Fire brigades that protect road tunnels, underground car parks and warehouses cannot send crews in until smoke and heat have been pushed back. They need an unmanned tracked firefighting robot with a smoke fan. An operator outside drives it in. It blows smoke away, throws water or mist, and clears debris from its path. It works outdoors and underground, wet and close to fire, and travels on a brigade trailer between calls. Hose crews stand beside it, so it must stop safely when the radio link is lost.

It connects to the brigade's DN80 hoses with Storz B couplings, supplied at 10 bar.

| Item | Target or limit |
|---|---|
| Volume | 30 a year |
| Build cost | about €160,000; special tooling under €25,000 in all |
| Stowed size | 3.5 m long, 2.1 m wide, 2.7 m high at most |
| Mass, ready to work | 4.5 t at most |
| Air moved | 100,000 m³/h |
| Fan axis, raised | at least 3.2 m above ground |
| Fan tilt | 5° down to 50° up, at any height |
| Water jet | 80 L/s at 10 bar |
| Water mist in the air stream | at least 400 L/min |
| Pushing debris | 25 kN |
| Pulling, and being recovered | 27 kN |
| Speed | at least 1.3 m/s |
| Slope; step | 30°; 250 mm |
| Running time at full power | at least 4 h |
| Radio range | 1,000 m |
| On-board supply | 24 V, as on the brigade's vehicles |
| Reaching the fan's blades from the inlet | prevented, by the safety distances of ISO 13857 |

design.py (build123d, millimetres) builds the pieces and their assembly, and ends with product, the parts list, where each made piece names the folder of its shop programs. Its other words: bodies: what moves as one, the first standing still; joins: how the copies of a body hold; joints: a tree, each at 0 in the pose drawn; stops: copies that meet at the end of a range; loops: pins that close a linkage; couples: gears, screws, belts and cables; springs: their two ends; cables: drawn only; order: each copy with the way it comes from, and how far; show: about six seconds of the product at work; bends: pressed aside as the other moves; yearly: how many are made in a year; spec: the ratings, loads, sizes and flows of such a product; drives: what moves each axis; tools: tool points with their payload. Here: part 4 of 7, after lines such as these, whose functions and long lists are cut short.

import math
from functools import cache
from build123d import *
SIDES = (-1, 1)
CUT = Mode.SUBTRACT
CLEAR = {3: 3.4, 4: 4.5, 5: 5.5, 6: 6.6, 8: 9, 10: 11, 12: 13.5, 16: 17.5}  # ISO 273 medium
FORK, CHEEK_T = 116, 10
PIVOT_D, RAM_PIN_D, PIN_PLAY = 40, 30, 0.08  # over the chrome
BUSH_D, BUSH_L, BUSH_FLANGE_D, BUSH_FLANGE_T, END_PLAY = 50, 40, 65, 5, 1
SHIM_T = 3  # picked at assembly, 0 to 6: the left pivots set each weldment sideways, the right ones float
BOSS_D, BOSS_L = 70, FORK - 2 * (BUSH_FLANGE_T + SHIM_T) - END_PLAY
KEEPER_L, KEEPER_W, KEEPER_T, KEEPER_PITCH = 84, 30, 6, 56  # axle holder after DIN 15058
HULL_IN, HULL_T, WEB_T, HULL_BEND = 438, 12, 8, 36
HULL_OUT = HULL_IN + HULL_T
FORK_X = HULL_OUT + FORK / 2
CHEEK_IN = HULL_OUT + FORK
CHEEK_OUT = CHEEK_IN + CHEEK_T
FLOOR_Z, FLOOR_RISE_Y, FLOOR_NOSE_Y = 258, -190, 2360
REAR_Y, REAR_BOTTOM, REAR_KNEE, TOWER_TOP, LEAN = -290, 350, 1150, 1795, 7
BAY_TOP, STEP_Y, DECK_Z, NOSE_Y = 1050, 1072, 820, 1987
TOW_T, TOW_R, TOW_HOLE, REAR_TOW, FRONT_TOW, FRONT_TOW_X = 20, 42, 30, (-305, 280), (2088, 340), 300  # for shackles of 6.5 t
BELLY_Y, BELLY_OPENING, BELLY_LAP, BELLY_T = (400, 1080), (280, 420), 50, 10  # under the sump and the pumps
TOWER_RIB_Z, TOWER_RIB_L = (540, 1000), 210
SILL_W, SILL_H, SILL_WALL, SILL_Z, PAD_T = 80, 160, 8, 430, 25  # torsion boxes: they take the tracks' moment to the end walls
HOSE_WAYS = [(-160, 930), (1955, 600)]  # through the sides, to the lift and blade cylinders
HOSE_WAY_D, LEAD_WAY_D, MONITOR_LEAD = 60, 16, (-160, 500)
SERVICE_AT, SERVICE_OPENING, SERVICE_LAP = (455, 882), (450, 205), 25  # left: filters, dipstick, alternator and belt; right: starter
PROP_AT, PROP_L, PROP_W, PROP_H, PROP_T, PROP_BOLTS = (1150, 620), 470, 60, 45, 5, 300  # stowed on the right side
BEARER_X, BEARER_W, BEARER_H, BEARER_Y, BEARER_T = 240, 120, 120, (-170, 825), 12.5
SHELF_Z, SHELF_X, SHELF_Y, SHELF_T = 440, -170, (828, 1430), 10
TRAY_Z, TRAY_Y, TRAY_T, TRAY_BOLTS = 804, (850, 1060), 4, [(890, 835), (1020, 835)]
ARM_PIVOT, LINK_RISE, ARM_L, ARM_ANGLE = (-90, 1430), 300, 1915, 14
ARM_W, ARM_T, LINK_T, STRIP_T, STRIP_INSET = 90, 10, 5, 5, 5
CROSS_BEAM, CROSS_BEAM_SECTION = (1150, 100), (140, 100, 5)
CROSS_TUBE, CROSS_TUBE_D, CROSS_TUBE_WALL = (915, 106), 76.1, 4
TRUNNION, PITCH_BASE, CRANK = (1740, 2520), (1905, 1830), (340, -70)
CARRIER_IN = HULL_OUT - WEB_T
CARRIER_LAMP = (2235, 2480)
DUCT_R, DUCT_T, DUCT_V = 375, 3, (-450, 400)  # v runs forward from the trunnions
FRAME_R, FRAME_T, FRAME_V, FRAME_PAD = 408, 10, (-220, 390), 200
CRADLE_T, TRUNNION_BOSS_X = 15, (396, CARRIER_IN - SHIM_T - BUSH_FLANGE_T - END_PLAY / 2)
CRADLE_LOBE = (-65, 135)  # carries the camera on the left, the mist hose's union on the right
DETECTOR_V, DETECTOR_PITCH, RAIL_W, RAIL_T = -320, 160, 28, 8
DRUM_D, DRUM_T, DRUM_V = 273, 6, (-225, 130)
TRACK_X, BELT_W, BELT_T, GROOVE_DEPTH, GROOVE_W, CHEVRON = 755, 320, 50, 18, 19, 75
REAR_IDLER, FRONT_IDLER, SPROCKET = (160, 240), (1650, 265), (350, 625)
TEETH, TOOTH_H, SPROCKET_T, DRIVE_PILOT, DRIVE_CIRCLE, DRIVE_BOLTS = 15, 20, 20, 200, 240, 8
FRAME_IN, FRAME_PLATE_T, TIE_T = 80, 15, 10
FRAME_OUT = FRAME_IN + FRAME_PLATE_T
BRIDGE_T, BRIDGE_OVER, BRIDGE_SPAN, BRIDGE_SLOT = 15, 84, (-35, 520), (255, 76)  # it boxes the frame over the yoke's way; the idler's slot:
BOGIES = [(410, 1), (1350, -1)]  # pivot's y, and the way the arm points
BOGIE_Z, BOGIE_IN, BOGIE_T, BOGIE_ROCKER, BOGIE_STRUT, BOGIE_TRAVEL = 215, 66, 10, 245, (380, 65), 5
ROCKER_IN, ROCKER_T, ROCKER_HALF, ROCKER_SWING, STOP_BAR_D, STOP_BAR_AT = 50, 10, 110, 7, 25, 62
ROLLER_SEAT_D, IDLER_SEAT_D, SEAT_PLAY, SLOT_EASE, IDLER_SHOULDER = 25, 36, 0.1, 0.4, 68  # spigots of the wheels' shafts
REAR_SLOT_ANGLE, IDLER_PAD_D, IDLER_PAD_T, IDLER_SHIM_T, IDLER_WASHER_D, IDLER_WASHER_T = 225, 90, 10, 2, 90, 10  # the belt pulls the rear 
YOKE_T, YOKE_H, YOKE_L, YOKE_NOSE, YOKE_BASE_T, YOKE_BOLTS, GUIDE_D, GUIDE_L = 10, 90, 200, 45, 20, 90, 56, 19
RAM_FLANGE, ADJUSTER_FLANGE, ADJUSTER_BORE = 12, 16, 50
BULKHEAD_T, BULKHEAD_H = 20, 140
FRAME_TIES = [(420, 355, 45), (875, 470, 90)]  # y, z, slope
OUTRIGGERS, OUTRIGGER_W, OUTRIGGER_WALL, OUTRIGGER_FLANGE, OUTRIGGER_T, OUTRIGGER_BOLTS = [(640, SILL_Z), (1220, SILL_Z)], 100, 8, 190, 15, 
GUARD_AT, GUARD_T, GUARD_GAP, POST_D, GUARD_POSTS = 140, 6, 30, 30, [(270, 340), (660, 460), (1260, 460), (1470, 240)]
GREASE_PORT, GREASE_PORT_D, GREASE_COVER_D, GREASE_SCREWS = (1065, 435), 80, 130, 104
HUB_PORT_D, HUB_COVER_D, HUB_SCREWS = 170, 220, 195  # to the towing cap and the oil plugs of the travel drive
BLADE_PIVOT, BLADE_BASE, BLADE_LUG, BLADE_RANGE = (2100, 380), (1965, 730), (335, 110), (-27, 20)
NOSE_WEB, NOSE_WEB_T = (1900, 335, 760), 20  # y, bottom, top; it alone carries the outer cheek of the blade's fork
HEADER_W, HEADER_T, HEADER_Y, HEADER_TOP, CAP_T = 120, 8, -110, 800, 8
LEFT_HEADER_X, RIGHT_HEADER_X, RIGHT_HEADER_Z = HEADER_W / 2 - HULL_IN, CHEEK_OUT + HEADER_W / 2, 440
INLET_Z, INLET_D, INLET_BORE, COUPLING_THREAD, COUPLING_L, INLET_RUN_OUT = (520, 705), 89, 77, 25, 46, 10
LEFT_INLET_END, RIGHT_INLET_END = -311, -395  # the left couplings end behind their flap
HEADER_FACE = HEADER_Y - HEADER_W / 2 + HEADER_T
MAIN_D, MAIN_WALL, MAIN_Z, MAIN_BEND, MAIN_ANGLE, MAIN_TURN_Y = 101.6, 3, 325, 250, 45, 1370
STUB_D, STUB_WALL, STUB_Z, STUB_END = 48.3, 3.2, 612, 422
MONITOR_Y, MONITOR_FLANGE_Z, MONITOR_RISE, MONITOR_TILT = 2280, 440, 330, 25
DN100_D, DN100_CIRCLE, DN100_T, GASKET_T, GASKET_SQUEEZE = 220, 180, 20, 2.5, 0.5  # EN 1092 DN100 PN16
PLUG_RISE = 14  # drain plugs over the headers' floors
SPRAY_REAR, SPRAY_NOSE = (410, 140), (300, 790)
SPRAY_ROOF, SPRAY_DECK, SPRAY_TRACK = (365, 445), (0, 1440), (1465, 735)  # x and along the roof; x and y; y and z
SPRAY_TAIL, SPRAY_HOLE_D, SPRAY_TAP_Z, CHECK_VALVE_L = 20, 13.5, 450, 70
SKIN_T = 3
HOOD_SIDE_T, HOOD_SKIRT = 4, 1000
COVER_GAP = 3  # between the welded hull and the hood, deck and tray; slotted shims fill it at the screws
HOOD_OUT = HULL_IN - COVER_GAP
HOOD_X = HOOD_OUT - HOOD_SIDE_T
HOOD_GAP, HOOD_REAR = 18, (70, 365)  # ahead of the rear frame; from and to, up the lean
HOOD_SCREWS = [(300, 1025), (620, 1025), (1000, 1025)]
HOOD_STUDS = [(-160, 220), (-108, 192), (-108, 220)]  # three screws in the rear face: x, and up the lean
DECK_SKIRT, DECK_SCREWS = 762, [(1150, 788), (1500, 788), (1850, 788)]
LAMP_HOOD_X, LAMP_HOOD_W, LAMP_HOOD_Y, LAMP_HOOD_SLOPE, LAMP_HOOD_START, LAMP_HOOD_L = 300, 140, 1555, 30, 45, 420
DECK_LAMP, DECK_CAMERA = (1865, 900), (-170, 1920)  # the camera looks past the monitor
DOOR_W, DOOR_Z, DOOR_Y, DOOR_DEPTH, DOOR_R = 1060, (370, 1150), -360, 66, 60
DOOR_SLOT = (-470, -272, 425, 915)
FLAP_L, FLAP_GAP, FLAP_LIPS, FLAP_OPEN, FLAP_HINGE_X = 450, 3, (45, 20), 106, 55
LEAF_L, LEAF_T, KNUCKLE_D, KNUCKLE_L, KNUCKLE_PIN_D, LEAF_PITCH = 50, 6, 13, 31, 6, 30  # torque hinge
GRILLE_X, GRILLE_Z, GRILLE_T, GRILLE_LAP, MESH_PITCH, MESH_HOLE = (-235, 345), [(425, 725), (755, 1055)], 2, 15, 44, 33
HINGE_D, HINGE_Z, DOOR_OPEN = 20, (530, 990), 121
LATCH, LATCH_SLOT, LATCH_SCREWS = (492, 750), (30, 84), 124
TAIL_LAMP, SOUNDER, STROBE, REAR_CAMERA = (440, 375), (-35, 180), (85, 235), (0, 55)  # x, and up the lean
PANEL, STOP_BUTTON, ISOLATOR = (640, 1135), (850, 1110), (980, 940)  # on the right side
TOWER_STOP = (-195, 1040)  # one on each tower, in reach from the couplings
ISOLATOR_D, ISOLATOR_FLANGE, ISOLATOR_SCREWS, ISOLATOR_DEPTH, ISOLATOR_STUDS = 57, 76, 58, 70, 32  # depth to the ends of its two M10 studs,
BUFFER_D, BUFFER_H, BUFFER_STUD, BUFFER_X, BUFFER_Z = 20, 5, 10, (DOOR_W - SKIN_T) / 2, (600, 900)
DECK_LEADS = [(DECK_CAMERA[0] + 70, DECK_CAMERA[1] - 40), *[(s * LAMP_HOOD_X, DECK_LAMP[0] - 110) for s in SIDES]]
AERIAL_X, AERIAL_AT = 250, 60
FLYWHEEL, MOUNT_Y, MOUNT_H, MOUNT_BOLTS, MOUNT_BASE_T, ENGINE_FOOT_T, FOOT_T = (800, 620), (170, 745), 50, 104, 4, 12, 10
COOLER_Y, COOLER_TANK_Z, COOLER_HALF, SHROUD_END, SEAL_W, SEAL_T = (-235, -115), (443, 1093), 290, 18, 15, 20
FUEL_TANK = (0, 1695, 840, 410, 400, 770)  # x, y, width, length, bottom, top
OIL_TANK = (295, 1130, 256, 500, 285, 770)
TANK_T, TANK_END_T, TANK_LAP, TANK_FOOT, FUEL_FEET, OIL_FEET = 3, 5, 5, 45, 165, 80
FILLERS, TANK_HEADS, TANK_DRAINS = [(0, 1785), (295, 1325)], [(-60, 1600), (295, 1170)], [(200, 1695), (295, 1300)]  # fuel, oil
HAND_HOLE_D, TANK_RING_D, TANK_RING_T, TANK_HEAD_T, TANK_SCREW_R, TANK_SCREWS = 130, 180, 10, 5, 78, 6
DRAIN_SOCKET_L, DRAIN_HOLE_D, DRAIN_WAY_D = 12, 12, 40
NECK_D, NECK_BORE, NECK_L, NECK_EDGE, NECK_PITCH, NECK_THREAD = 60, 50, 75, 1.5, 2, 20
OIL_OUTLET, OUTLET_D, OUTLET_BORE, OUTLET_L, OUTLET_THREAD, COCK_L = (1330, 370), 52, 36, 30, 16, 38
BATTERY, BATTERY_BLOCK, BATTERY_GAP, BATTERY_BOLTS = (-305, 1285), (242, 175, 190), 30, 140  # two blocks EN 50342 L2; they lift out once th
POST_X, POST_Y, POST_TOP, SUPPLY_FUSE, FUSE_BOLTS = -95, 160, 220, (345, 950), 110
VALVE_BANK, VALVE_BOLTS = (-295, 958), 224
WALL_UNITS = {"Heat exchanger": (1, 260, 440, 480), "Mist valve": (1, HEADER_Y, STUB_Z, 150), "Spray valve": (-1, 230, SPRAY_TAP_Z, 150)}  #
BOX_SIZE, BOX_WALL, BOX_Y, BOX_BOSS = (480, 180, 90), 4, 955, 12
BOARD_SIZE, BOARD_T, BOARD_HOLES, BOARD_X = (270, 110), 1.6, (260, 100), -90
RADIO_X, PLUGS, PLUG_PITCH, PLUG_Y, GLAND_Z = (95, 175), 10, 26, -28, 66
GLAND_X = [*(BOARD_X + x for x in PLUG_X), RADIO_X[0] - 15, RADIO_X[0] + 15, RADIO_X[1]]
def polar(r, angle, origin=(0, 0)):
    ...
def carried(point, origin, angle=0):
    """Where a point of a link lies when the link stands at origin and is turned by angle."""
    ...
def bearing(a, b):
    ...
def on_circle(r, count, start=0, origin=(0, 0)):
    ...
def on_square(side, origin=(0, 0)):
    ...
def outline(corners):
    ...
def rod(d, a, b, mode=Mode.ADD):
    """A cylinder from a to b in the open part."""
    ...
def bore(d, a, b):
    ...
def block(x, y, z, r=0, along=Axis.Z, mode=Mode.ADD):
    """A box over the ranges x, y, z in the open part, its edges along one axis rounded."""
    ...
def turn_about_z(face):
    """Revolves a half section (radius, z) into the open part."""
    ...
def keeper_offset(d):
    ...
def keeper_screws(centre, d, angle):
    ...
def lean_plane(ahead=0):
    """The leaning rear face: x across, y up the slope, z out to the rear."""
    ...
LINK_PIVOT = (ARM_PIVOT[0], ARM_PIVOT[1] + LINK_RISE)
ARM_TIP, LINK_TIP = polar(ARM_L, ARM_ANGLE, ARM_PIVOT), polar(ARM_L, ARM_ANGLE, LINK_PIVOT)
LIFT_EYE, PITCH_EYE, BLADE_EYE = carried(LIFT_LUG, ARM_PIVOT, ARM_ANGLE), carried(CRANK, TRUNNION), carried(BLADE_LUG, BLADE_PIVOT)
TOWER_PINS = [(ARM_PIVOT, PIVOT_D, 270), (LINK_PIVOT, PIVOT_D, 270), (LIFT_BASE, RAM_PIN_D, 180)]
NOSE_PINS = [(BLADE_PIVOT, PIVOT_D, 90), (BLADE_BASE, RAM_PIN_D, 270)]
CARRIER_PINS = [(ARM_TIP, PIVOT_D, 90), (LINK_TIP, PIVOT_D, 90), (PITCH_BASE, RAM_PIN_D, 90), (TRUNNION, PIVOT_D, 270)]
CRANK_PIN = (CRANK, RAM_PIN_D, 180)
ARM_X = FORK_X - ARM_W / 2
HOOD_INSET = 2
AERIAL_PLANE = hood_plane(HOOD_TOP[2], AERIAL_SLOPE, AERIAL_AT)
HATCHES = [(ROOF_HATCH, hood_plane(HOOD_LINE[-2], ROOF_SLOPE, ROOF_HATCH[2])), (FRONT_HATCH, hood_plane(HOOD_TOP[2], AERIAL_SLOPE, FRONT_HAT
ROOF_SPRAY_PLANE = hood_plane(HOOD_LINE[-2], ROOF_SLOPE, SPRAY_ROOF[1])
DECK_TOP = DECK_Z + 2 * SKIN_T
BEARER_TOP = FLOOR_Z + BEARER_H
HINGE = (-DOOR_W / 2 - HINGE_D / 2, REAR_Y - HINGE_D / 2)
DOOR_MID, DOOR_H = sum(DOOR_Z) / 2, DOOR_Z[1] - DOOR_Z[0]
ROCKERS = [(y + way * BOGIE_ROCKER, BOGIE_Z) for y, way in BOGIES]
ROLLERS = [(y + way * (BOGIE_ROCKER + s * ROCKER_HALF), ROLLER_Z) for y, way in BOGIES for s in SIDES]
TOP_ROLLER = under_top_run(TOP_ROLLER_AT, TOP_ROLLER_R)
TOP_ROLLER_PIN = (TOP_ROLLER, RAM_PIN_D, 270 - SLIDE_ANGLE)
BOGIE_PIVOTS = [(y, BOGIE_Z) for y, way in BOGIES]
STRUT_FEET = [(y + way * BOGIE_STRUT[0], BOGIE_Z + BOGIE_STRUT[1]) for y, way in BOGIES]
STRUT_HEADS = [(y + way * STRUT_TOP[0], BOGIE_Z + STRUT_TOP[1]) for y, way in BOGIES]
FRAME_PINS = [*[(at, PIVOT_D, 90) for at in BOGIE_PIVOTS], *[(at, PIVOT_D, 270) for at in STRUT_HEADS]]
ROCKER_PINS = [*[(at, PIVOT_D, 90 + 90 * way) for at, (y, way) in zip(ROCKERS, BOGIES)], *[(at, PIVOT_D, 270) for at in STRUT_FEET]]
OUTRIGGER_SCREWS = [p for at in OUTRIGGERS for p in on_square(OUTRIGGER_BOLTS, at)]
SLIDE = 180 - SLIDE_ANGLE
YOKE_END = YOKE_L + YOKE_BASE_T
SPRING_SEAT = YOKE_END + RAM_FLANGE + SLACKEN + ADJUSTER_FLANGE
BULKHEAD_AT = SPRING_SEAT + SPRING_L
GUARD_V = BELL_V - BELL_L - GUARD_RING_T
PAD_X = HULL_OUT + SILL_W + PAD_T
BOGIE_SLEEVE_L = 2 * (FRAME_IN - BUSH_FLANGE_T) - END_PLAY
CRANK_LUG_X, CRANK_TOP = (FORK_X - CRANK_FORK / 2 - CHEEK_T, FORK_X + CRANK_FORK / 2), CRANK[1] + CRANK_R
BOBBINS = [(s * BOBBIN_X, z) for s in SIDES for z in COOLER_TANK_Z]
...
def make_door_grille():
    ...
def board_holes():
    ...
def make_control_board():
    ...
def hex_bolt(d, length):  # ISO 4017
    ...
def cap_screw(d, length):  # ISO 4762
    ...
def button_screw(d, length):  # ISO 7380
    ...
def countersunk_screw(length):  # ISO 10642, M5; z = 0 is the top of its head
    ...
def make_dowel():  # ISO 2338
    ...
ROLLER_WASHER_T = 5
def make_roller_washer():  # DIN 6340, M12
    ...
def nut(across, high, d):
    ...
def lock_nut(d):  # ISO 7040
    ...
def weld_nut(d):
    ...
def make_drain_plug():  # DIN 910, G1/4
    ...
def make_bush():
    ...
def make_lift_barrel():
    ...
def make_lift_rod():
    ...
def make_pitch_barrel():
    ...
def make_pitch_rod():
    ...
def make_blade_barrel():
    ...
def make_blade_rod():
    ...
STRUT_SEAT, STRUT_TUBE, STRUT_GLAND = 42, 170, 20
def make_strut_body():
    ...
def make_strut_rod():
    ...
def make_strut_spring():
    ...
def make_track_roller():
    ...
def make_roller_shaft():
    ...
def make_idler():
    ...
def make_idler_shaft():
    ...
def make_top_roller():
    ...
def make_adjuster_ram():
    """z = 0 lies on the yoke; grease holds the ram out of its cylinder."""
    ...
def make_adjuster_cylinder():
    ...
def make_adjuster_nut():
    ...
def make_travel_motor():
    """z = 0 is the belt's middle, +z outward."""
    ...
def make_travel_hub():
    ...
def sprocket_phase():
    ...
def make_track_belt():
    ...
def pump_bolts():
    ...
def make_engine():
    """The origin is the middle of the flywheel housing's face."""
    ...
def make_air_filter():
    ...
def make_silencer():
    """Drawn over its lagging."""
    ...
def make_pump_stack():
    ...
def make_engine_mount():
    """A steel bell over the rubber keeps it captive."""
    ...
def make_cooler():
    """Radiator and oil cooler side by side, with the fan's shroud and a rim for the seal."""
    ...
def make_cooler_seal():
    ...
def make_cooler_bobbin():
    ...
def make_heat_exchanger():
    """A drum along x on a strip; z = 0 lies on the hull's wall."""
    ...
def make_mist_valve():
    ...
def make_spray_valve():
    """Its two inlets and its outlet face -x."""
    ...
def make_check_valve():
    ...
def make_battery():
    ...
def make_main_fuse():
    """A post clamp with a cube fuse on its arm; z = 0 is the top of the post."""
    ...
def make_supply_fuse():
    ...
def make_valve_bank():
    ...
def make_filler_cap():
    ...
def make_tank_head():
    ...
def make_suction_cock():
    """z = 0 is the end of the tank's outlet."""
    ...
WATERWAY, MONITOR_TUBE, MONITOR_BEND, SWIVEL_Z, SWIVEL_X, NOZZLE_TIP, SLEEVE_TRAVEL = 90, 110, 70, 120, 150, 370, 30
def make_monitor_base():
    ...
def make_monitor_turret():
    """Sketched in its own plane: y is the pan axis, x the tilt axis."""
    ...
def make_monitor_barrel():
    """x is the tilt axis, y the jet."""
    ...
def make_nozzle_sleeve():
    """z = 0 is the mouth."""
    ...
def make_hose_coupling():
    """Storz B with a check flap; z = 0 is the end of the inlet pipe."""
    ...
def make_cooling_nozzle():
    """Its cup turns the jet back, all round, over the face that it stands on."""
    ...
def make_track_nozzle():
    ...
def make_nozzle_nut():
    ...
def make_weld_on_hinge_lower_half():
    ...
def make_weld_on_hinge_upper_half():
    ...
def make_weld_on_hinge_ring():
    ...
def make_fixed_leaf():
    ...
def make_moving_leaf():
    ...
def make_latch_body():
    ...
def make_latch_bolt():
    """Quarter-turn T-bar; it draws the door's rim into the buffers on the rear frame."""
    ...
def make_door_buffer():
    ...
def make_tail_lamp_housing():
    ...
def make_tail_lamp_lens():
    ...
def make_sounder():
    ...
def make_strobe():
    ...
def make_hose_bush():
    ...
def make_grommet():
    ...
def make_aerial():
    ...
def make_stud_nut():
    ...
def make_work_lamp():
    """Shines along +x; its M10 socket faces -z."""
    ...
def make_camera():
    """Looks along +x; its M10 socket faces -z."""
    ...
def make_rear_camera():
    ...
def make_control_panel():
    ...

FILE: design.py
def make_stop_button():
    """In one piece with its two contacts."""
    with BuildPart() as button:
        turn_about_z(outline([(0, -45), (10, -45), (10, -18), (11, -18), (11, 0), (14.75, 0), (14.75, 11), (9, 11), (9, 20), (20, 22), (20, 39, 12), (0, 39)]))
    return button.part


def make_isolator():
    """z = 0 is the back of its flange."""
    half = ISOLATOR_FLANGE / 2
    with BuildPart() as isolator:
        block((-half, half), (-half, half), (0, 6), 8)
        turn_about_z(outline([(0, -45), (ISOLATOR_D / 2, -45), (ISOLATOR_D / 2, 6), (24, 6), (24, 18, 3), (0, 18)]))
        block((-6, 6), (-28, 28), (18, 40), 4)  # knob
        for s in SIDES:
            rod(10, (0, s * ISOLATOR_STUDS / 2, -45), (0, s * ISOLATOR_STUDS / 2, -ISOLATOR_DEPTH))
        for p in on_square(ISOLATOR_SCREWS):
            bore(CLEAR[6], (*p, 0), (*p, 6))
    return isolator.part


def make_switch_nut():
    return nut(27, 6, 22)


def lid_screws():
    return [(a * (BOX_SIZE[0] / 2 - 10), b * (BOX_SIZE[1] / 2 - 10)) for a in SIDES for b in SIDES]


def radio_screws():
    return [(x, s * 58) for x in RADIO_X for s in SIDES]


def make_control_box():
    w, d, h = BOX_SIZE[0] / 2, BOX_SIZE[1] / 2, BOX_SIZE[2]
    with BuildPart() as box:
        block((-w, w), (-d, d), (0, h), 10)
        for x in GLAND_X:
            rod(24, (x, -d, GLAND_Z), (x, -d - 22, GLAND_Z))
        block((BOX_WALL - w, w - BOX_WALL), (BOX_WALL - d, d - BOX_WALL), (BOX_WALL, h), 6, mode=CUT)
        for x in GLAND_X:
            bore(17, (x, BOX_WALL - d, GLAND_Z), (x, -d - 22, GLAND_Z))
        for s in SIDES:
            block(sorted((s * (w - 2), s * (w + 32))), (-76, -44), (0, 6))
            bore(CLEAR[8], (s * (w + 18), -60, 0), (s * (w + 18), -60, 6))
        for points, size, top in ((lid_screws(), 6, h), ([(BOARD_X + x, y) for x, y in board_holes()], 3, BOX_BOSS), (radio_screws(), 4, BOX_BOSS)):
            for p in points:
                rod(2.5 * size, (*p, BOX_WALL), (*p, top))
                bore(size, (*p, top), (*p, max(top - 16, 2)))
    return box.part


def make_control_box_lid():
    w, d = BOX_SIZE[0] / 2, BOX_SIZE[1] / 2
    with BuildPart() as lid:
        block((-w, w), (-d, d), (0, 5), 10)
        for p in lid_screws():
            bore(CLEAR[6], (*p, 0), (*p, 5))
    return lid.part


def radio_case(high):
    with BuildPart() as case:
        block((-32, 32), (-66, 66), (0, 3), 4)
        block((-32, 32), (-50, 50), (3, high), 4)
        for s in SIDES:
            bore(CLEAR[4], (0, s * 58, 0), (0, s * 58, 3))
    return case.part


def make_radio_receiver():
    return radio_case(30)


def make_video_transmitter():
    return radio_case(26)


# ---------------------------------------------------------------- placing
def across(x, at=(0, 0), angle=0):
    """The side view's frame at x, moved to at and turned by angle."""
    return Plane.YZ.offset(x).location * Pos(*at) * Rot(0, 0, angle)


def beside(side, x, thick, at=(0, 0), angle=0):
    """A plate on that side whose inner face lies x from the middle."""
    return across(x if side > 0 else -x - thick, at, angle)


def outward(side, x, at, angle=0):
    return Plane((side * x, *at), x_dir=(0, *polar(1, angle)), z_dir=(side, 0, 0)).location


def facing(at, way, x_dir=None):
    return Plane(at, x_dir=x_dir, z_dir=way).location


def in_fork(x, at, angle):
    return facing((x, *at), (0, *polar(1, angle - 90)), (0, *polar(1, angle)))


def both_ends(x, half, at):
    """Two places that face away from x, half to each side of it."""
    return [facing((x + s * half, *at), (s, 0, 0)) for s in SIDES]


def radial(r, angle, v):
    return FAN * facing((*polar(r, angle), v), (*polar(1, angle), 0))


UP, DOWN, FORWARD, BACK = (0, 0, 1), (0, 0, -1), (0, 1, 0), (0, -1, 0)
FAN = facing((0, *TRUNNION), FORWARD, (-1, 0, 0))
FLIP = Rot(180, 0, 0)
GUARD = FAN * Pos(0, 0, GUARD_V) * FLIP
MOTOR = FAN * Pos(0, 0, DRUM_V[0])
RAIL = FAN * facing((DUCT_R + DUCT_T, 0, DETECTOR_V), (1, 0, 0), DOWN)
DOOR = facing((0, DOOR_Y + SKIN_T, 0), BACK, (1, 0, 0))
HINGES = [facing((HINGE[0], REAR_Y, z), BACK, (1, 0, 0)) for z in HINGE_Z]
FLAP_AXIS = DOOR * Pos(FLAP_X, DOOR_SLOT[3], SKIN_T + KNUCKLE_D / 2)
FLAP = FLAP_AXIS * Rot(-FLAP_OPEN, 0, 0)
LEAF_SCREWS = [at * Pos(x, s * LEAF_PITCH / 2, -KNUCKLE_D / 2) for at, s in ((FLAP_AXIS, 1), (FLAP, -1)) for x in FLAP_SCREWS]
HATCH_SCREWS = [plane.location * Pos(*p) for hatch, plane in HATCHES for p in hatch_screws(hatch)]
REAR = lean_plane().location
HOOD_BACK = lean_plane(HOOD_GAP + HOOD_INSET).location
BOX = Pos(0, BOX_Y, TRAY_Z)
TURRET = Pos(0, MONITOR_Y, MONITOR_Z) * Rot(90, 0, 0)
BARREL = Pos(0, MONITOR_Y, TILT_Z) * Rot(MONITOR_TILT, 0, 0)
EDGE = across(0, BLADE_PIVOT) * edge_plane(0).location
TANKS = (FUEL_TANK, OIL_TANK)
INLETS = [(x, y, z) for x, y in ((LEFT_HEADER_X, LEFT_INLET_END), (RIGHT_HEADER_X, RIGHT_INLET_END)) for z in INLET_Z]
TANK_LID_Z = OIL_TANK[5] + TANK_RING_T + GASKET_T - GASKET_SQUEEZE
IDLER_CLAMPS = [(REAR_IDLER, FRAME_OUT), (FRONT_IDLER, IDLER_SHOULDER + YOKE_T + GUIDE_L)]
STOP_BUTTONS = [(1, HOOD_OUT, HOOD_SIDE_T, STOP_BUTTON), *[(s, CHEEK_OUT + SKIN_T, SKIN_T, TOWER_STOP) for s in SIDES]]
SHEET_SPRAYS = [*[ROOF_SPRAY_PLANE.location * Pos(s * SPRAY_ROOF[0], 0) for s in SIDES], Pos(*SPRAY_DECK, DECK_TOP)]
SPRAYS = [*[REAR * Pos(s * SPRAY_REAR[0], SPRAY_REAR[1]) for s in SIDES], *[facing((s * SPRAY_NOSE[0], NOSE_Y + HULL_T, SPRAY_NOSE[1]), FORWARD) for s in SIDES], *SHEET_SPRAYS]
BOSSES = [("arms", ARM_PIVOT), ("arms", ARM_TIP), ("links", LINK_PIVOT), ("links", LINK_TIP), ("blade", BLADE_PIVOT)]
# Each row is a pair of pins: piece, body, the face that its keeper lies on, and (centre, diameter, keeper's side)
PINS = [("Pivot pin", "hull", CHEEK_OUT, TOWER_PINS[0]), ("Pivot pin", "hull", CHEEK_OUT, TOWER_PINS[1]), ("Pivot pin", "hull", CHEEK_OUT, NOSE_PINS[0]),
        ("Pivot pin", "carrier", CHEEK_OUT, CARRIER_PINS[0]), ("Pivot pin", "carrier", CHEEK_OUT, CARRIER_PINS[1]), ("Trunnion pin", "carrier", CHEEK_OUT, CARRIER_PINS[3]),
        ("Cylinder base pin", "hull", CHEEK_OUT, TOWER_PINS[2]), ("Cylinder base pin", "hull", CHEEK_OUT, NOSE_PINS[1]), ("Cylinder base pin", "carrier", CHEEK_OUT, CARRIER_PINS[2]),
        ("Cylinder rod pin", "arms", ARM_X + ARM_W, (LIFT_EYE, RAM_PIN_D, 270 + ARM_ANGLE)), ("Cylinder rod pin", "blade", ARM_X + ARM_W, (BLADE_EYE, RAM_PIN_D, 225)),
        ("Crank pin", "fan", CRANK_LUG_X[1] + CHEEK_T, (PITCH_EYE, *CRANK_PIN[1:])),
        *[("Frame pin", "hull", TRACK_X + FRAME_OUT, seat) for seat in FRAME_PINS],
        *[("Bogie pin", f"{end} bogie", TRACK_X + BOGIE_IN + BOGIE_T, seat) for end, seat in zip(2 * ("rear", "front"), ROCKER_PINS)],
        ("Top roller pin", "hull", TRACK_X + FRAME_OUT, TOP_ROLLER_PIN)]
CRANK_ROW, FRAME_ROW, BOGIE_ROW, TOP_ROLLER_ROW = ([p[0] for p in PINS].index(name) for name in ("Crank pin", "Frame pin", "Bogie pin", "Top roller pin"))


def pin_places(name):
    return [outward(s, x, centre, angle) for piece, body, x, (centre, d, angle) in PINS if piece == name for s in SIDES]


def ram_places(name, end):
    base, eye_at = RAMS[name][3], RAMS[name][5]
    return [across(s * FORK_X, (base, eye_at)[end], bearing(base, eye_at)) for s in SIDES]


def strut_places(bogie, end):
    foot, head = STRUT_FEET[bogie], STRUT_HEADS[bogie]
    return [across(s * TRACK_X, (foot, head)[end], bearing(foot, head)) for s in SIDES]


def bogie_places(side):
    """The inner and the outer plate of each bogie's arm."""
    return [facing((side * (TRACK_X + k * (BOGIE_IN + BOGIE_T / 2)) - way * BOGIE_T / 2, y, BOGIE_Z), (way, 0, 0), (0, way, 0)) for y, way in BOGIES for k in SIDES]


def both_sides(side, x, thick, at, angle=0):
    """The inner and the outer of two plates that face each other, x from that belt's middle."""
    return [across(side * (TRACK_X + k * (x + thick / 2)) - thick / 2, at, angle) for k in SIDES]


def on_slide(side, along):
    return facing((side * TRACK_X, *polar(along, SLIDE, FRONT_IDLER)), (0, *polar(1, SLIDE)), (0, *polar(1, SLIDE - 90)))


def wall_place(name):
    side, y, z, pitch = WALL_UNITS[name]
    return facing((side * HULL_IN, y, z), (-side, 0, 0), DOWN if name == "Mist valve" else FORWARD)


def tank_ends(tank):
    return [Pos(tank[0], tank[1] + s * tank[3] / 2, FLOOR_Z) * Rot(0, 0, 90 - 90 * s) for s in SIDES]


if __name__ == "__main__":
    piece = cache(lambda make, *sizes: make(*sizes))
    assembly = Compound(children=[
        Location() * make_hull_floor(),  # Hull floor-1
        *[Pos(0, y, FLOOR_Z - HULL_T - BELLY_T) * piece(make_belly_plate) for y in BELLY_Y],  # Belly plate
        *[Pos(*p, FLOOR_Z - HULL_T - BELLY_T) * FLIP * hex_bolt(10, 20) for y in BELLY_Y for p in belly_bolts(y)],  # Belly bolt, thread lock
        beside(-1, HULL_IN, HULL_T) * make_left_hull_side(),  # Left hull side-1
        beside(1, HULL_IN, HULL_T) * make_right_hull_side(),  # Right hull side-1
        Location() * make_rear_frame(),  # Rear frame-1
        beside(-1, CHEEK_IN, CHEEK_T) * make_left_tower_cheek(),  # Left tower cheek-1
        beside(1, CHEEK_IN, CHEEK_T) * make_right_tower_cheek(),  # Right tower cheek-1
        *[in_fork(s * FORK_X, (REAR_Y + HULL_T + TOWER_RIB_L / 2, z), 0) * piece(make_tower_rib) for s in SIDES for z in TOWER_RIB_Z],  # Tower rib
        *[in_fork(s * FORK_X, (NOSE_WEB[0], (NOSE_WEB[1] + NOSE_WEB[2]) / 2), 90) * piece(make_nose_web) for s in SIDES],  # Nose web
        *[beside(s, CHEEK_IN, CHEEK_T) * piece(make_nose_cheek) for s in SIDES],  # Nose cheek
        *[facing((s * (HULL_OUT + SILL_W / 2), REAR_Y + HULL_T, SILL_Z), FORWARD, (1, 0, 0)) * piece(make_hull_sill) for s in SIDES],  # Hull sill
        *[outward(s, HULL_OUT + SILL_W, at) * piece(make_outrigger_pad) for s in SIDES for at in OUTRIGGERS],  # Outrigger pad
        *[outward(s, HULL_OUT + SILL_W, at) * piece(make_dowel) for s in SIDES for at in OUTRIGGERS],  # Dowel
        across(0) * make_rear_tow_lug(),  # Rear tow lug-1
        *[across(s * FRONT_TOW_X) * piece(make_front_tow_lug) for s in SIDES],  # Front tow lug
        facing((0, NOSE_Y + HULL_T, 0), BACK, (1, 0, 0)) * make_nose_plate(),  # Nose plate-1
        *[Pos(s * BEARER_X, 0, BEARER_TOP) * piece(make_engine_bearer) for s in SIDES],  # Engine bearer
        Location() * make_shelf(),  # Shelf-1
        Location() * make_electrics_tray(),  # Electrics tray-1
        *[facing((s * (HOOD_OUT - TRAY_T), *at), (-s, 0, 0)) * hex_bolt(8, 20) for s in SIDES for at in TRAY_BOLTS],  # Tray bolt, thread lock
        *[facing((*p, TRAY_Z - TRAY_T), DOWN) * piece(weld_nut, 8) for p in box_bolts()],  # Tray nut

        Pos(0, 0, MAIN_Z) * make_water_main(),  # Water main-1
        Pos(LEFT_HEADER_X, HEADER_Y, FLOOR_Z + CAP_T) * make_monitor_header(),  # Monitor header-1
        Pos(RIGHT_HEADER_X, HEADER_Y, RIGHT_HEADER_Z) * make_mist_header(),  # Mist header-1
        Pos(0, MONITOR_Y, FLOOR_Z + CAP_T) * make_monitor_riser(),  # Monitor riser-1
        *[Pos(at) * piece(make_header_cap) for at in [(LEFT_HEADER_X, HEADER_Y, FLOOR_Z), (LEFT_HEADER_X, HEADER_Y, HEADER_TOP), (0, MONITOR_Y, FLOOR_Z), (RIGHT_HEADER_X, HEADER_Y, RIGHT_HEADER_Z - CAP_T), (RIGHT_HEADER_X, HEADER_Y, HEADER_TOP)]],  # Header cap
        *[facing((LEFT_HEADER_X, HEADER_FACE, z), BACK) * piece(make_left_inlet_pipe) for z in INLET_Z],  # Left inlet pipe
        *[facing((RIGHT_HEADER_X, HEADER_FACE, z), BACK) * piece(make_right_inlet_pipe) for z in INLET_Z],  # Right inlet pipe
        *[facing(at, BACK, (1, 0, 0)) * piece(make_hose_coupling) for at in INLETS],  # Hose coupling
        across(STUB_END, (HEADER_Y, STUB_Z)) * make_mist_stub(),  # Mist stub-1
        *[at * piece(make_drain_plug) for at in (across(HEADER_W / 2, (MONITOR_Y, FLOOR_Z + CAP_T + PLUG_RISE)), facing((RIGHT_HEADER_X, HEADER_Y - HEADER_W / 2, RIGHT_HEADER_Z + PLUG_RISE), BACK))],  # Drain plug
        Pos(RIGHT_HEADER_X, 0, 0) * make_inlet_awning(),  # Inlet awning-1
        Pos(0, MONITOR_Y, MONITOR_FLANGE_Z - DN100_T) * make_monitor_flange(),  # Monitor flange-1
        Pos(0, MONITOR_Y, MONITOR_FLANGE_Z - GASKET_SQUEEZE / 2) * make_monitor_gasket(),  # Monitor gasket-1
        Pos(0, MONITOR_Y, MONITOR_Z) * make_monitor_base(),  # Monitor base-1
        *[Pos(*p, MONITOR_Z + DN100_T) * hex_bolt(16, 40) for p in on_circle(DN100_CIRCLE / 2, 8, 22.5, (0, MONITOR_Y))],  # Monitor bolt, thread lock
        TURRET * make_monitor_turret(),  # Monitor turret-1
        BARREL * make_monitor_barrel(),  # Monitor barrel-1
        BARREL * facing((0, NOZZLE_TIP, 0), FORWARD, UP) * make_nozzle_sleeve(),  # Nozzle sleeve-1
        *[at * piece(make_cooling_nozzle) for at in SPRAYS],  # Cooling nozzle
        *[at * Pos(0, 0, -SKIN_T) * FLIP * piece(make_nozzle_nut) for at in SHEET_SPRAYS],  # Nozzle nut
        *[outward(s, HULL_OUT, SPRAY_TRACK) * piece(make_track_nozzle) for s in SIDES],  # Track nozzle
        facing((LEFT_HEADER_X, HEADER_Y + HEADER_W / 2, SPRAY_TAP_Z), FORWARD) * make_check_valve(),  # Check valve-1

        *[beside(s, TRACK_X - FRAME_OUT, FRAME_PLATE_T) * piece(make_track_inner_plate) for s in SIDES],  # Track inner plate
        *[beside(s, TRACK_X + FRAME_IN, FRAME_PLATE_T) * piece(make_track_outer_plate) for s in SIDES],  # Track outer plate
        *[in_fork(s * TRACK_X, tie[:2], tie[2]) * piece(make_track_tie) for s in SIDES for tie in FRAME_TIES],  # Track tie
        *[in_fork(s * TRACK_X, polar(BRIDGE_OVER, SLIDE - 90, FRONT_IDLER), SLIDE) * piece(make_track_bridge) for s in SIDES],  # Track bridge
        *[on_slide(s, BULKHEAD_AT) * piece(make_spring_bulkhead) for s in SIDES],  # Spring bulkhead
        *[at * piece(make_idler_pad) for s in SIDES for at in both_sides(s, FRAME_IN - IDLER_PAD_T, IDLER_PAD_T, REAR_IDLER, REAR_SLOT_ANGLE)],  # Idler pad
        *[at * piece(make_idler_shim) for s in SIDES for at in both_sides(s, IDLER_SHOULDER, IDLER_SHIM_T, REAR_IDLER, REAR_SLOT_ANGLE + 180)],  # Idler shim
        *[outward(s, PAD_X + OUTRIGGER_T, at) * piece(make_outrigger) for s in SIDES for at in OUTRIGGERS],  # Outrigger
        *[outward(s, PAD_X, OUTRIGGERS[0]) * piece(make_rear_outrigger_flange) for s in SIDES],  # Rear outrigger flange
        *[outward(s, PAD_X, OUTRIGGERS[1]) * piece(make_front_outrigger_flange) for s in SIDES],  # Front outrigger flange
        *[outward(s, PAD_X + OUTRIGGER_T, p) * cap_screw(16, 35) for s in SIDES for p in OUTRIGGER_SCREWS],  # Outrigger screw, thread lock
        *[outward(s, TRACK_X + FRAME_OUT, at) * piece(make_guard_post) for s in SIDES for at in GUARD_POSTS],  # Guard post
        *[at * piece(make_bogie_plate) for s in SIDES for at in bogie_places(s)],  # Bogie plate
        *[across(s * TRACK_X - BOGIE_SLEEVE_L / 2, at) * piece(make_bogie_sleeve) for s in SIDES for at in BOGIE_PIVOTS],  # Bogie sleeve
        *[across(s * TRACK_X - BOGIE_IN - BOGIE_T / 2, (y, z + STOP_BAR_AT)) * piece(make_stop_bar) for s in SIDES for y, z in ROCKERS],  # Stop bar
        *[at * piece(make_bush) for s in SIDES for p in BOGIE_PIVOTS for at in both_ends(s * TRACK_X, BOGIE_SLEEVE_L / 2, p)],  # Bogie bush
        *[at * piece(make_rocker_plate) for s in SIDES for p in ROCKERS for at in both_sides(s, ROCKER_IN, ROCKER_T, p)],  # Rocker plate
        *[across(s * TRACK_X - ROCKER_IN, at) * piece(make_rocker_sleeve) for s in SIDES for at in ROCKERS],  # Rocker sleeve
        *[at * piece(make_bush) for s in SIDES for p in ROCKERS for at in both_ends(s * TRACK_X, ROCKER_IN + ROCKER_T, p)],  # Rocker bush
        *[across(s * TRACK_X, at) * piece(make_track_roller) for s in SIDES for at in ROLLERS],  # Track roller
        *[across(s * TRACK_X, at) * piece(make_roller_shaft) for s in SIDES for at in ROLLERS],  # Roller shaft
        *[at * piece(make_roller_washer) for s in SIDES for p in ROLLERS for at in both_ends(s * TRACK_X, ROCKER_IN + ROCKER_T, p)],  # Roller washer
        *[at * hex_bolt(12, 30) for s in SIDES for p in ROLLERS for at in both_ends(s * TRACK_X, ROCKER_IN + ROCKER_T + ROLLER_WASHER_T, p)],  # Roller bolt, thread lock
        *[across(s * TRACK_X, at) * piece(make_idler) for s in SIDES for at in (REAR_IDLER, FRONT_IDLER)],  # Idler
        *[across(s * TRACK_X, at) * piece(make_idler_shaft) for s in SIDES for at in (REAR_IDLER, FRONT_IDLER)],  # Idler shaft
        *[at * piece(make_idler_washer) for s in SIDES for p, half in IDLER_CLAMPS for at in both_ends(s * TRACK_X, half, p)],  # Idler washer
        *[at * hex_bolt(16, 40) for s in SIDES for p, half in IDLER_CLAMPS for at in both_ends(s * TRACK_X, half + IDLER_WASHER_T, p)],  # Idler bolt, thread lock
        *[at * piece(make_frame_pin) for at in pin_places("Frame pin")],  # Frame pin
        *[at * piece(make_bogie_pin) for at in pin_places("Bogie pin")],  # Bogie pin
        *[across(s * TRACK_X, TOP_ROLLER) * piece(make_top_roller) for s in SIDES],  # Top roller
        *[at * piece(make_top_roller_pin) for at in pin_places("Top roller pin")],  # Top roller pin
        *[at * piece(make_strut_body) for at in strut_places(0, 0)],  # Rear strut body
        *[at * piece(make_strut_rod) for at in strut_places(0, 1)],  # Rear strut rod
        *[at * facing((STRUT_SEAT, 0, 0), (1, 0, 0)) * piece(make_strut_spring) for at in strut_places(0, 0)],  # Rear strut spring
        *[at * piece(make_strut_body) for at in strut_places(1, 0)],  # Strut body
        *[at * piece(make_strut_rod) for at in strut_places(1, 1)],  # Strut rod
        *[at * facing((STRUT_SEAT, 0, 0), (1, 0, 0)) * piece(make_strut_spring) for at in strut_places(1, 0)],  # Strut spring
        *[at * piece(make_yoke_leg) for s in SIDES for at in both_sides(s, IDLER_SHOULDER, YOKE_T, FRONT_IDLER, SLIDE)],  # Yoke leg
        *[on_slide(s, YOKE_L) * piece(make_yoke_base) for s in SIDES],  # Yoke base
        *[at * piece(make_guide_bush) for s in SIDES for at in both_ends(s * TRACK_X, IDLER_SHOULDER + YOKE_T, FRONT_IDLER)],  # Guide bush
        *[on_slide(s, YOKE_END) * piece(make_adjuster_ram) for s in SIDES],  # Adjuster ram

        *[on_slide(s, SPRING_SEAT - ADJUSTER_FLANGE) * piece(make_adjuster_cylinder) for s in SIDES],  # Adjuster cylinder
        *[on_slide(s, YOKE_L) * Pos(*p) * FLIP * hex_bolt(10, 30) for s in SIDES for p in yoke_bolts()],  # Adjuster bolt, thread lock
        *[on_slide(s, SPRING_SEAT) * piece(make_recoil_spring) for s in SIDES],  # Recoil spring
        *[on_slide(s, BULKHEAD_AT + BULKHEAD_T) * piece(make_adjuster_nut) for s in SIDES],  # Adjuster nut
        *[outward(s, TRACK_X, SPROCKET) * piece(make_travel_motor) for s in SIDES],  # Travel motor
        *[facing((s * (TRACK_X - FRAME_OUT), *p), (-s, 0, 0)) * cap_screw(12, 30) for s in SIDES for p in on_circle(DRIVE_CIRCLE / 2, DRIVE_BOLTS, 22.5, SPROCKET)],  # Travel motor screw, thread lock
        *[outward(s, TRACK_X, SPROCKET, sprocket_phase()) * piece(make_travel_hub) for s in SIDES],  # Travel hub
        *[outward(s, TRACK_X, SPROCKET, sprocket_phase()) * piece(make_sprocket) for s in SIDES],  # Sprocket
        *[outward(s, TRACK_X + SPROCKET_T / 2, p) * cap_screw(12, 40) for s in SIDES for p in on_circle(DRIVE_CIRCLE / 2, DRIVE_BOLTS, sprocket_phase(), SPROCKET)],  # Sprocket screw, thread lock
        *[across(s * TRACK_X) * piece(make_track_belt) for s in SIDES],  # Track belt
        *[beside(s, TRACK_X + GUARD_AT, GUARD_T) * piece(make_track_guard) for s in SIDES],  # Track guard
        *[outward(s, TRACK_X + GUARD_AT + GUARD_T, at) * hex_bolt(10, 20) for s in SIDES for at in GUARD_POSTS],  # Guard bolt, thread lock
        *[outward(s, TRACK_X + GUARD_AT + GUARD_T, GREASE_PORT) * piece(make_grease_cover) for s in SIDES],  # Grease cover
        *[outward(s, TRACK_X + GUARD_AT + GUARD_T + SKIN_T, p) * button_screw(6, 10) for s in SIDES for p in on_circle(GREASE_SCREWS / 2, 2, 90, GREASE_PORT)],  # Grease cover screw
        *[outward(s, TRACK_X + GUARD_AT + GUARD_T, SPROCKET) * piece(make_hub_cover) for s in SIDES],  # Hub cover
        *[outward(s, TRACK_X + GUARD_AT + GUARD_T + SKIN_T, p) * button_screw(6, 10) for s in SIDES for p in on_circle(HUB_SCREWS / 2, 2, 90, SPROCKET)],  # Hub cover screw

        Pos(0, *FLYWHEEL) * make_engine(),  # Engine-1
        Location() * make_air_filter(),  # Air filter-1
        Location() * make_silencer(),  # Silencer-1
        *[Pos(s * BEARER_X, y, BEARER_TOP) * piece(make_engine_mount) for s in SIDES for y in MOUNT_Y],  # Engine mount
        *[Pos(s * BEARER_X, y, BEARER_TOP + MOUNT_BASE_T) * hex_bolt(10, 16) for s in SIDES for y in mount_bolts()],  # Mount bolt, thread lock
        *[Pos(s * BEARER_X, y, BEARER_TOP + MOUNT_H + ENGINE_FOOT_T) * hex_bolt(12, 25) for s in SIDES for y in MOUNT_Y],  # Engine bolt, thread lock
        Pos(0, *FLYWHEEL) * make_pump_stack(),  # Pump stack-1
        *[facing((x, FLYWHEEL[0] + 12, FLYWHEEL[1] + z), FORWARD) * hex_bolt(10, 30) for x, z in pump_bolts()],  # Pump bolt, thread lock
        Location() * make_cooler(),  # Cooler-1
        facing((0, REAR_Y + HULL_T + SEAL_T, 0), BACK, (1, 0, 0)) * make_cooler_seal(),  # Cooler seal-1
        *[facing((x, REAR_Y + HULL_T, z), FORWARD) * piece(make_cooler_bobbin) for x, z in BOBBINS],  # Cooler bobbin
        *[facing((x, REAR_Y, z), BACK) * hex_bolt(10, 20) for x, z in BOBBINS],  # Cooler bolt, thread lock
        wall_place("Heat exchanger") * make_heat_exchanger(),  # Heat exchanger-1
        wall_place("Mist valve") * make_mist_valve(),  # Mist valve-1
        wall_place("Spray valve") * make_spray_valve(),  # Spray valve-1
        *[wall_place(name) * Pos(s * unit[3] / 2, 0, FOOT_T) * hex_bolt(10, 20) for name, unit in WALL_UNITS.items() for s in SIDES],  # Wall bolt, thread lock
        Pos(*BATTERY, SHELF_Z) * make_battery(),  # Battery-1
        Pos(BATTERY[0] + POST_X, BATTERY[1] + POST_Y, SHELF_Z + POST_TOP) * make_main_fuse(),  # Main fuse-1
        Pos(*SUPPLY_FUSE, TRAY_Z) * make_supply_fuse(),  # Supply fuse-1
        Pos(*VALVE_BANK, SHELF_Z) * Rot(0, 0, 90) * make_valve_bank(),  # Valve bank-1
        *[Pos(*p, SHELF_Z + FOOT_T) * hex_bolt(10, 20) for p in shelf_bolts()],  # Shelf bolt, thread lock
        Pos(*FUEL_TANK[:2], FUEL_TANK[4]) * make_fuel_tank_shell(),  # Fuel tank shell-1
        Pos(*FUEL_TANK[:2], FUEL_TANK[5] - TANK_T) * make_fuel_tank_top(),  # Fuel tank top-1
        *[at * piece(make_fuel_tank_end) for at in tank_ends(FUEL_TANK)],  # Fuel tank end
        Pos(*OIL_TANK[:2], OIL_TANK[4]) * make_oil_tank_shell(),  # Oil tank shell-1
        facing((OIL_TANK[0] - OIL_TANK[2] / 2, OIL_TANK[1], OIL_TANK[4]), (1, 0, 0), FORWARD) * make_oil_tank_wall(),  # Oil tank wall-1
        *[at * piece(make_oil_tank_end) for at in tank_ends(OIL_TANK)],  # Oil tank end
        facing((OIL_TANK[0] - OIL_TANK[2] / 2, *OIL_OUTLET), (-1, 0, 0)) * make_tank_outlet(),  # Tank outlet-1
        facing((OIL_TANK[0] - OIL_TANK[2] / 2 - OUTLET_L, *OIL_OUTLET), (-1, 0, 0), UP) * make_suction_cock(),  # Suction cock-1
        *[Pos(*at, t[5] - TANK_T - 2) * piece(make_filler_neck) for t, at in zip(TANKS, FILLERS)],  # Filler neck
        *[Pos(*at, t[5] - TANK_T - 2 + NECK_L) * piece(make_filler_cap) for t, at in zip(TANKS, FILLERS)],  # Filler cap
        *[Pos(*at, t[5]) * piece(make_tank_ring) for t, at in zip(TANKS, TANK_HEADS)],  # Tank ring
        *[Pos(*at, t[5] + TANK_RING_T - GASKET_SQUEEZE / 2) * piece(make_tank_gasket) for t, at in zip(TANKS, TANK_HEADS)],  # Tank gasket
        *[Pos(*at, TANK_LID_Z) * piece(make_tank_head) for at in TANK_HEADS],  # Tank head
        *[Pos(*p, TANK_LID_Z + TANK_HEAD_T) * hex_bolt(6, 16) for at in TANK_HEADS for p in tank_screws(at)],  # Tank head bolt, thread lock
        *[Pos(*at, t[4] - DRAIN_SOCKET_L) * piece(make_drain_socket) for t, at in zip(TANKS, TANK_DRAINS)],  # Drain socket
        *[Pos(*at, t[4] - DRAIN_SOCKET_L) * FLIP * piece(make_drain_plug) for t, at in zip(TANKS, TANK_DRAINS)],  # Tank plug
        *[Pos(*p, FLOOR_Z + TANK_END_T) * hex_bolt(10, 16) for p in tank_bolts(FUEL_TANK, FUEL_FEET) + tank_bolts(OIL_TANK, OIL_FEET)],  # Tank bolt, thread lock
        BOX * make_control_box(),  # Control box-1
        *[Pos(*p, TRAY_Z + 6) * hex_bolt(8, 20) for p in box_bolts()],  # Box bolt, thread lock
        BOX * Pos(BOARD_X, 0, BOX_BOSS) * make_control_board(),  # Control board-1
        *[BOX * Pos(BOARD_X + x, y, BOX_BOSS + BOARD_T) * cap_screw(3, 8) for x, y in board_holes()],  # Board screw
        BOX * Pos(RADIO_X[0], 0, BOX_BOSS) * make_radio_receiver(),  # Radio receiver-1
        BOX * Pos(RADIO_X[1], 0, BOX_BOSS) * make_video_transmitter(),  # Video transmitter-1
        *[BOX * Pos(*p, BOX_BOSS + 3) * cap_screw(4, 10) for p in radio_screws()],  # Radio screw
        BOX * Pos(0, 0, BOX_SIZE[2]) * make_control_box_lid(),  # Control box lid-1
        *[BOX * Pos(*p, BOX_SIZE[2] + 5) * button_screw(6, 16) for p in lid_screws()],  # Lid screw

        Location() * make_hood_skin(),  # Hood skin-1
        beside(-1, HOOD_X, HOOD_SIDE_T) * make_left_hood_side(),  # Left hood side-1
        beside(1, HOOD_X, HOOD_SIDE_T) * make_right_hood_side(),  # Right hood side-1
        *[outward(s, HULL_OUT, at) * button_screw(8, 30) for s in SIDES for at in HOOD_SCREWS],  # Hood screw
        *[facing((s * HOOD_X, *at), (-s, 0, 0)) * piece(weld_nut, 8) for s in SIDES for at in HOOD_SCREWS],  # Hood nut
        *[outward(s, x, at, opening) * piece(make_cover_shim) for x, places, opening in ((HOOD_OUT, HOOD_SCREWS, 270), (HOOD_OUT, TRAY_BOLTS, 270), (HULL_OUT, DECK_SCREWS, 90)) for s in SIDES for at in places],  # Cover shim
        HATCHES[0][1].location * make_roof_hatch(),  # Roof hatch-1
        HATCHES[1][1].location * make_front_hatch(),  # Front hatch-1
        *[at * Pos(0, 0, SKIN_T) * button_screw(6, 12) for at in HATCH_SCREWS],  # Hatch screw
        *[HOOD_BACK * Pos(*at) * button_screw(6, 12) for at in HOOD_STUDS],  # Hood rear screw
        *[at * Pos(0, 0, -SKIN_T) * FLIP * piece(weld_nut, 6) for at in [*HATCH_SCREWS, *[HOOD_BACK * Pos(*p) for p in HOOD_STUDS]]],  # Skin nut
        HOOD_BACK * Pos(*SOUNDER) * make_sounder(),  # Sounder-1
        HOOD_BACK * Pos(*STROBE) * make_strobe(),  # Strobe-1
        *[AERIAL_PLANE.location * Pos(k * AERIAL_X, 0) * piece(make_aerial) for k in (-1, 0, 1)],  # Aerial
        *[at * Pos(0, 0, -SKIN_T) * FLIP * piece(make_stud_nut) for at in [HOOD_BACK * Pos(*SOUNDER), HOOD_BACK * Pos(*STROBE), *[AERIAL_PLANE.location * Pos(k * AERIAL_X, 0) for k in (-1, 0, 1)]]],  # Stud nut
        outward(1, HOOD_OUT, PANEL) * make_control_panel(),  # Control panel-1
        *[outward(1, HOOD_OUT + 6, p) * button_screw(6, 16) for p in panel_bolts()],  # Panel screw
        *[facing((HOOD_X, *p), (-1, 0, 0)) * piece(weld_nut, 6) for p in panel_bolts()],  # Panel nut
        *[outward(s, x, at) * piece(make_stop_button) for s, x, wall, at in STOP_BUTTONS],  # Emergency stop button
        *[outward(s, CHEEK_OUT, TOWER_STOP) * piece(make_stop_plate) for s in SIDES],  # Stop plate
        *[outward(s, CHEEK_OUT + SKIN_T, p) * button_screw(6, 12) for s in SIDES for p in stop_screws(TOWER_STOP)],  # Stop plate screw
        outward(1, HULL_OUT, ISOLATOR) * make_isolator(),  # Battery isolator-1
        *[outward(1, HULL_OUT + 6, p) * button_screw(6, 16) for p in on_square(ISOLATOR_SCREWS, ISOLATOR)],  # Isolator screw
        *[outward(s, x - wall, at) * FLIP * piece(make_switch_nut) for s, x, wall, at in STOP_BUTTONS],  # Switch nut
        *[outward(s, HULL_OUT, SERVICE_AT) * piece(make_service_cover) for s in SIDES],  # Service cover
        *[outward(s, HULL_OUT + SKIN_T, p) * hex_bolt(8, 16) for s in SIDES for p in service_screws(SERVICE_AT)],  # Service cover bolt
        outward(1, HULL_OUT, PROP_AT) * make_arm_prop(),  # Arm prop-1
        *[outward(1, HULL_OUT + PROP_T, p) * hex_bolt(10, 16) for p in prop_bolts(PROP_AT)],  # Arm prop bolt
        Location() * make_deck(),  # Deck-1
        *[outward(s, HULL_OUT + COVER_GAP + SKIN_T, at) * button_screw(8, 16) for s in SIDES for at in DECK_SCREWS],  # Deck screw
        *[Pos(*at, DECK_TOP) * piece(make_grommet) for at in DECK_LEADS],  # Grommet
        *[at * piece(make_hose_bush) for at in [*[outward(s, HULL_OUT, p) for p in HOSE_WAYS for s in SIDES], facing((MONITOR_LEAD[0], NOSE_Y + HULL_T, MONITOR_LEAD[1]), FORWARD)]],  # Hose bush
        *[facing((s * LAMP_HOOD_X, *carried((LAMP_HOOD_START, -SKIN_T), (LAMP_HOOD_Y, DECK_TOP), LAMP_HOOD_SLOPE)), (0, *polar(1, LAMP_HOOD_SLOPE + 90)), (0, *polar(1, LAMP_HOOD_SLOPE))) * piece(make_lamp_hood_roof) for s in SIDES],  # Lamp hood roof
        *[facing((s * LAMP_HOOD_X + k * (LAMP_HOOD_W - SKIN_T) / 2, LAMP_HOOD_Y, DECK_TOP), (1, 0, 0), FORWARD) * piece(make_lamp_hood_cheek) for s in SIDES for k in SIDES],  # Lamp hood cheek
        *[facing((s * x, *at), (-s, 0, 0), FORWARD) * piece(make_work_lamp) for x, at in ((LAMP_HOOD_X + LAMP_HOOD_W / 2 - SKIN_T, DECK_LAMP), (CHEEK_IN, CARRIER_LAMP)) for s in SIDES],  # Work lamp
        *[outward(s, x, at) * hex_bolt(10, 20) for x, at in ((LAMP_HOOD_X + LAMP_HOOD_W / 2, DECK_LAMP), (CHEEK_OUT, CARRIER_LAMP)) for s in SIDES],  # Lamp bolt, thread lock
        facing((*DECK_CAMERA, DECK_TOP), UP, FORWARD) * piece(make_camera),  # Camera-1
        outward(-1, FRAME_R + CRADLE_T, carried(CRADLE_LOBE, TRUNNION)) * piece(make_camera),  # Camera-2
        facing((*DECK_CAMERA, DECK_TOP - SKIN_T), DOWN) * hex_bolt(10, 20),  # Camera bolt, thread lock-1
        *[facing((s * FRAME_R, *carried(CRADLE_LOBE, TRUNNION)), (-s, 0, 0)) * hex_bolt(10, 25) for s in SIDES],  # Cradle bolt, thread lock
        REAR * Pos(*REAR_CAMERA) * make_rear_camera(),  # Rear camera-1
        *[REAR * Pos(s * TAIL_LAMP[0], TAIL_LAMP[1]) * piece(make_tail_lamp_housing) for s in SIDES],  # Tail lamp housing
        *[REAR * Pos(s * TAIL_LAMP[0], TAIL_LAMP[1]) * piece(make_tail_lamp_lens) for s in SIDES],  # Tail lamp lens
        *[REAR * Pos(*p, FOOT_T) * hex_bolt(10, 20) for p in [*tail_lamp_bolts(-1), *tail_lamp_bolts(1), *[(REAR_CAMERA[0] + s * 70, REAR_CAMERA[1]) for s in SIDES]]],  # Rear bolt, thread lock
        DOOR * make_door_face(),  # Door face-1
        *[DOOR * Pos(0, DOOR_MID, SKIN_T - DOOR_DEPTH) * Rot(0, 0, turn) * piece(make_door_rim) for turn in (0, 180)],  # Door rim
        *[DOOR * Pos(sum(GRILLE_X) / 2, sum(z) / 2, -GRILLE_T) * piece(make_door_grille) for z in GRILLE_Z],  # Door grille
        FLAP * make_coupling_flap(),  # Coupling flap-1
        *[FLAP_AXIS * Pos(s * FLAP_HINGE_X, 0) * piece(make_fixed_leaf) for s in SIDES],  # Fixed leaf
        *[FLAP * Pos(s * FLAP_HINGE_X, 0) * piece(make_moving_leaf) for s in SIDES],  # Moving leaf
        *[at * Pos(0, 0, LEAF_T) * piece(countersunk_screw, 16) for at in LEAF_SCREWS],  # Leaf screw
        *[at * Pos(0, 0, -SKIN_T) * FLIP * piece(lock_nut, 5) for at in LEAF_SCREWS],  # Leaf nut
        *[at * piece(make_weld_on_hinge_lower_half) for at in HINGES],  # Hinge lower half
        *[at * piece(make_weld_on_hinge_ring) for at in HINGES],  # Hinge ring
        *[at * piece(make_weld_on_hinge_upper_half) for at in HINGES],  # Hinge upper half
        DOOR * Pos(*LATCH, SKIN_T) * make_latch_body(),  # Latch body-1
        DOOR * Pos(*LATCH, SKIN_T) * make_latch_bolt(),  # Latch bar-1
        *[DOOR * Pos(*p, SKIN_T + 6) * button_screw(6, 16) for p in on_circle(LATCH_SCREWS / 2, 2, 90, LATCH)],  # Latch screw
        *[DOOR * Pos(*p) * FLIP * piece(weld_nut, 6) for p in on_circle(LATCH_SCREWS / 2, 2, 90, LATCH)],  # Latch nut
        *[facing((BUFFER_X, REAR_Y, z), BACK) * piece(make_door_buffer) for z in BUFFER_Z],  # Door buffer

        *[beside(s, x, ARM_T, ARM_PIVOT, ARM_ANGLE) * piece(make_arm_plate) for s in SIDES for x in (ARM_X, ARM_X + ARM_W - ARM_T)],  # Arm plate
        *[across(s * FORK_X, ARM_PIVOT, ARM_ANGLE) * piece(make_arm_top) for s in SIDES],  # Arm top
        *[across(s * FORK_X, ARM_PIVOT, ARM_ANGLE) * piece(make_arm_bottom) for s in SIDES],  # Arm bottom
        across(-ARM_X, carried(CROSS_BEAM, ARM_PIVOT, ARM_ANGLE), ARM_ANGLE + 5) * make_arm_cross_beam(),  # Arm cross beam-1
        *[beside(s, ARM_X, LINK_T, LINK_PIVOT, ARM_ANGLE) * piece(make_link_inner_plate) for s in SIDES],  # Link inner plate
        *[beside(s, ARM_X + ARM_W - LINK_T, LINK_T, LINK_PIVOT, ARM_ANGLE) * piece(make_link_outer_plate) for s in SIDES],  # Link outer plate
        *[across(s * FORK_X, LINK_PIVOT, ARM_ANGLE) * piece(make_link_top) for s in SIDES],  # Link top
        *[across(s * FORK_X, LINK_PIVOT, ARM_ANGLE) * piece(make_link_bottom) for s in SIDES],  # Link bottom
        across(-ARM_X, carried(CROSS_TUBE, LINK_PIVOT, ARM_ANGLE)) * make_link_cross_tube(),  # Link cross tube-1
        *[across(s * FORK_X - BOSS_L / 2, at) * piece(make_pivot_boss) for body, at in BOSSES for s in SIDES],  # Pivot boss
        *[end * piece(make_bush) for body, at in BOSSES for s in SIDES for end in both_ends(s * FORK_X, BOSS_L / 2, at)],  # Pivot bush
        *[end * piece(make_pivot_shim) for body, at in BOSSES for end in both_ends(-FORK_X, BOSS_L / 2 + BUSH_FLANGE_T + END_PLAY / 2, at)],  # Pivot shim
        *[outward(s, CARRIER_IN - SHIM_T, TRUNNION) * piece(make_pivot_shim) for s in SIDES],  # Trunnion shim
        *[at * piece(make_pivot_pin) for at in pin_places("Pivot pin")],  # Pivot pin
        *[at * piece(make_trunnion_pin) for at in pin_places("Trunnion pin")],  # Trunnion pin
        *[at * piece(make_cylinder_base_pin) for at in pin_places("Cylinder base pin")],  # Cylinder base pin
        *[at * piece(make_cylinder_rod_pin) for at in pin_places("Cylinder rod pin")],  # Cylinder rod pin
        *[at * piece(make_crank_pin) for at in pin_places("Crank pin")],  # Crank pin
        *[outward(s, x, centre, angle) * Pos(keeper_offset(d), 0) * piece(make_keeper) for name, body, x, (centre, d, angle) in PINS for s in SIDES],  # Keeper
        *[outward(s, x + KEEPER_T, p) * hex_bolt(10, 16) for name, body, x, seat in PINS for s in SIDES for p in keeper_screws(*seat)],  # Keeper bolt, thread lock
        *[at * piece(make_lift_barrel) for at in ram_places("Lift", 0)],  # Lift cylinder barrel
        *[at * piece(make_lift_rod) for at in ram_places("Lift", 1)],  # Lift cylinder rod
        *[at * piece(make_pitch_barrel) for at in ram_places("Pitch", 0)],  # Pitch cylinder barrel
        *[at * piece(make_pitch_rod) for at in ram_places("Pitch", 1)],  # Pitch cylinder rod
        *[at * piece(make_blade_barrel) for at in ram_places("Blade", 0)],  # Blade cylinder barrel
        *[at * piece(make_blade_rod) for at in ram_places("Blade", 1)],  # Blade cylinder rod
        *[beside(s, CHEEK_IN, CHEEK_T) * piece(make_carrier_outer_plate) for s in SIDES],  # Carrier outer plate
        *[beside(s, CARRIER_IN, WEB_T) * piece(make_carrier_inner_plate) for s in SIDES],  # Carrier inner plate
        *[across(s * FORK_X) * piece(make_carrier_web) for s in SIDES],  # Carrier web
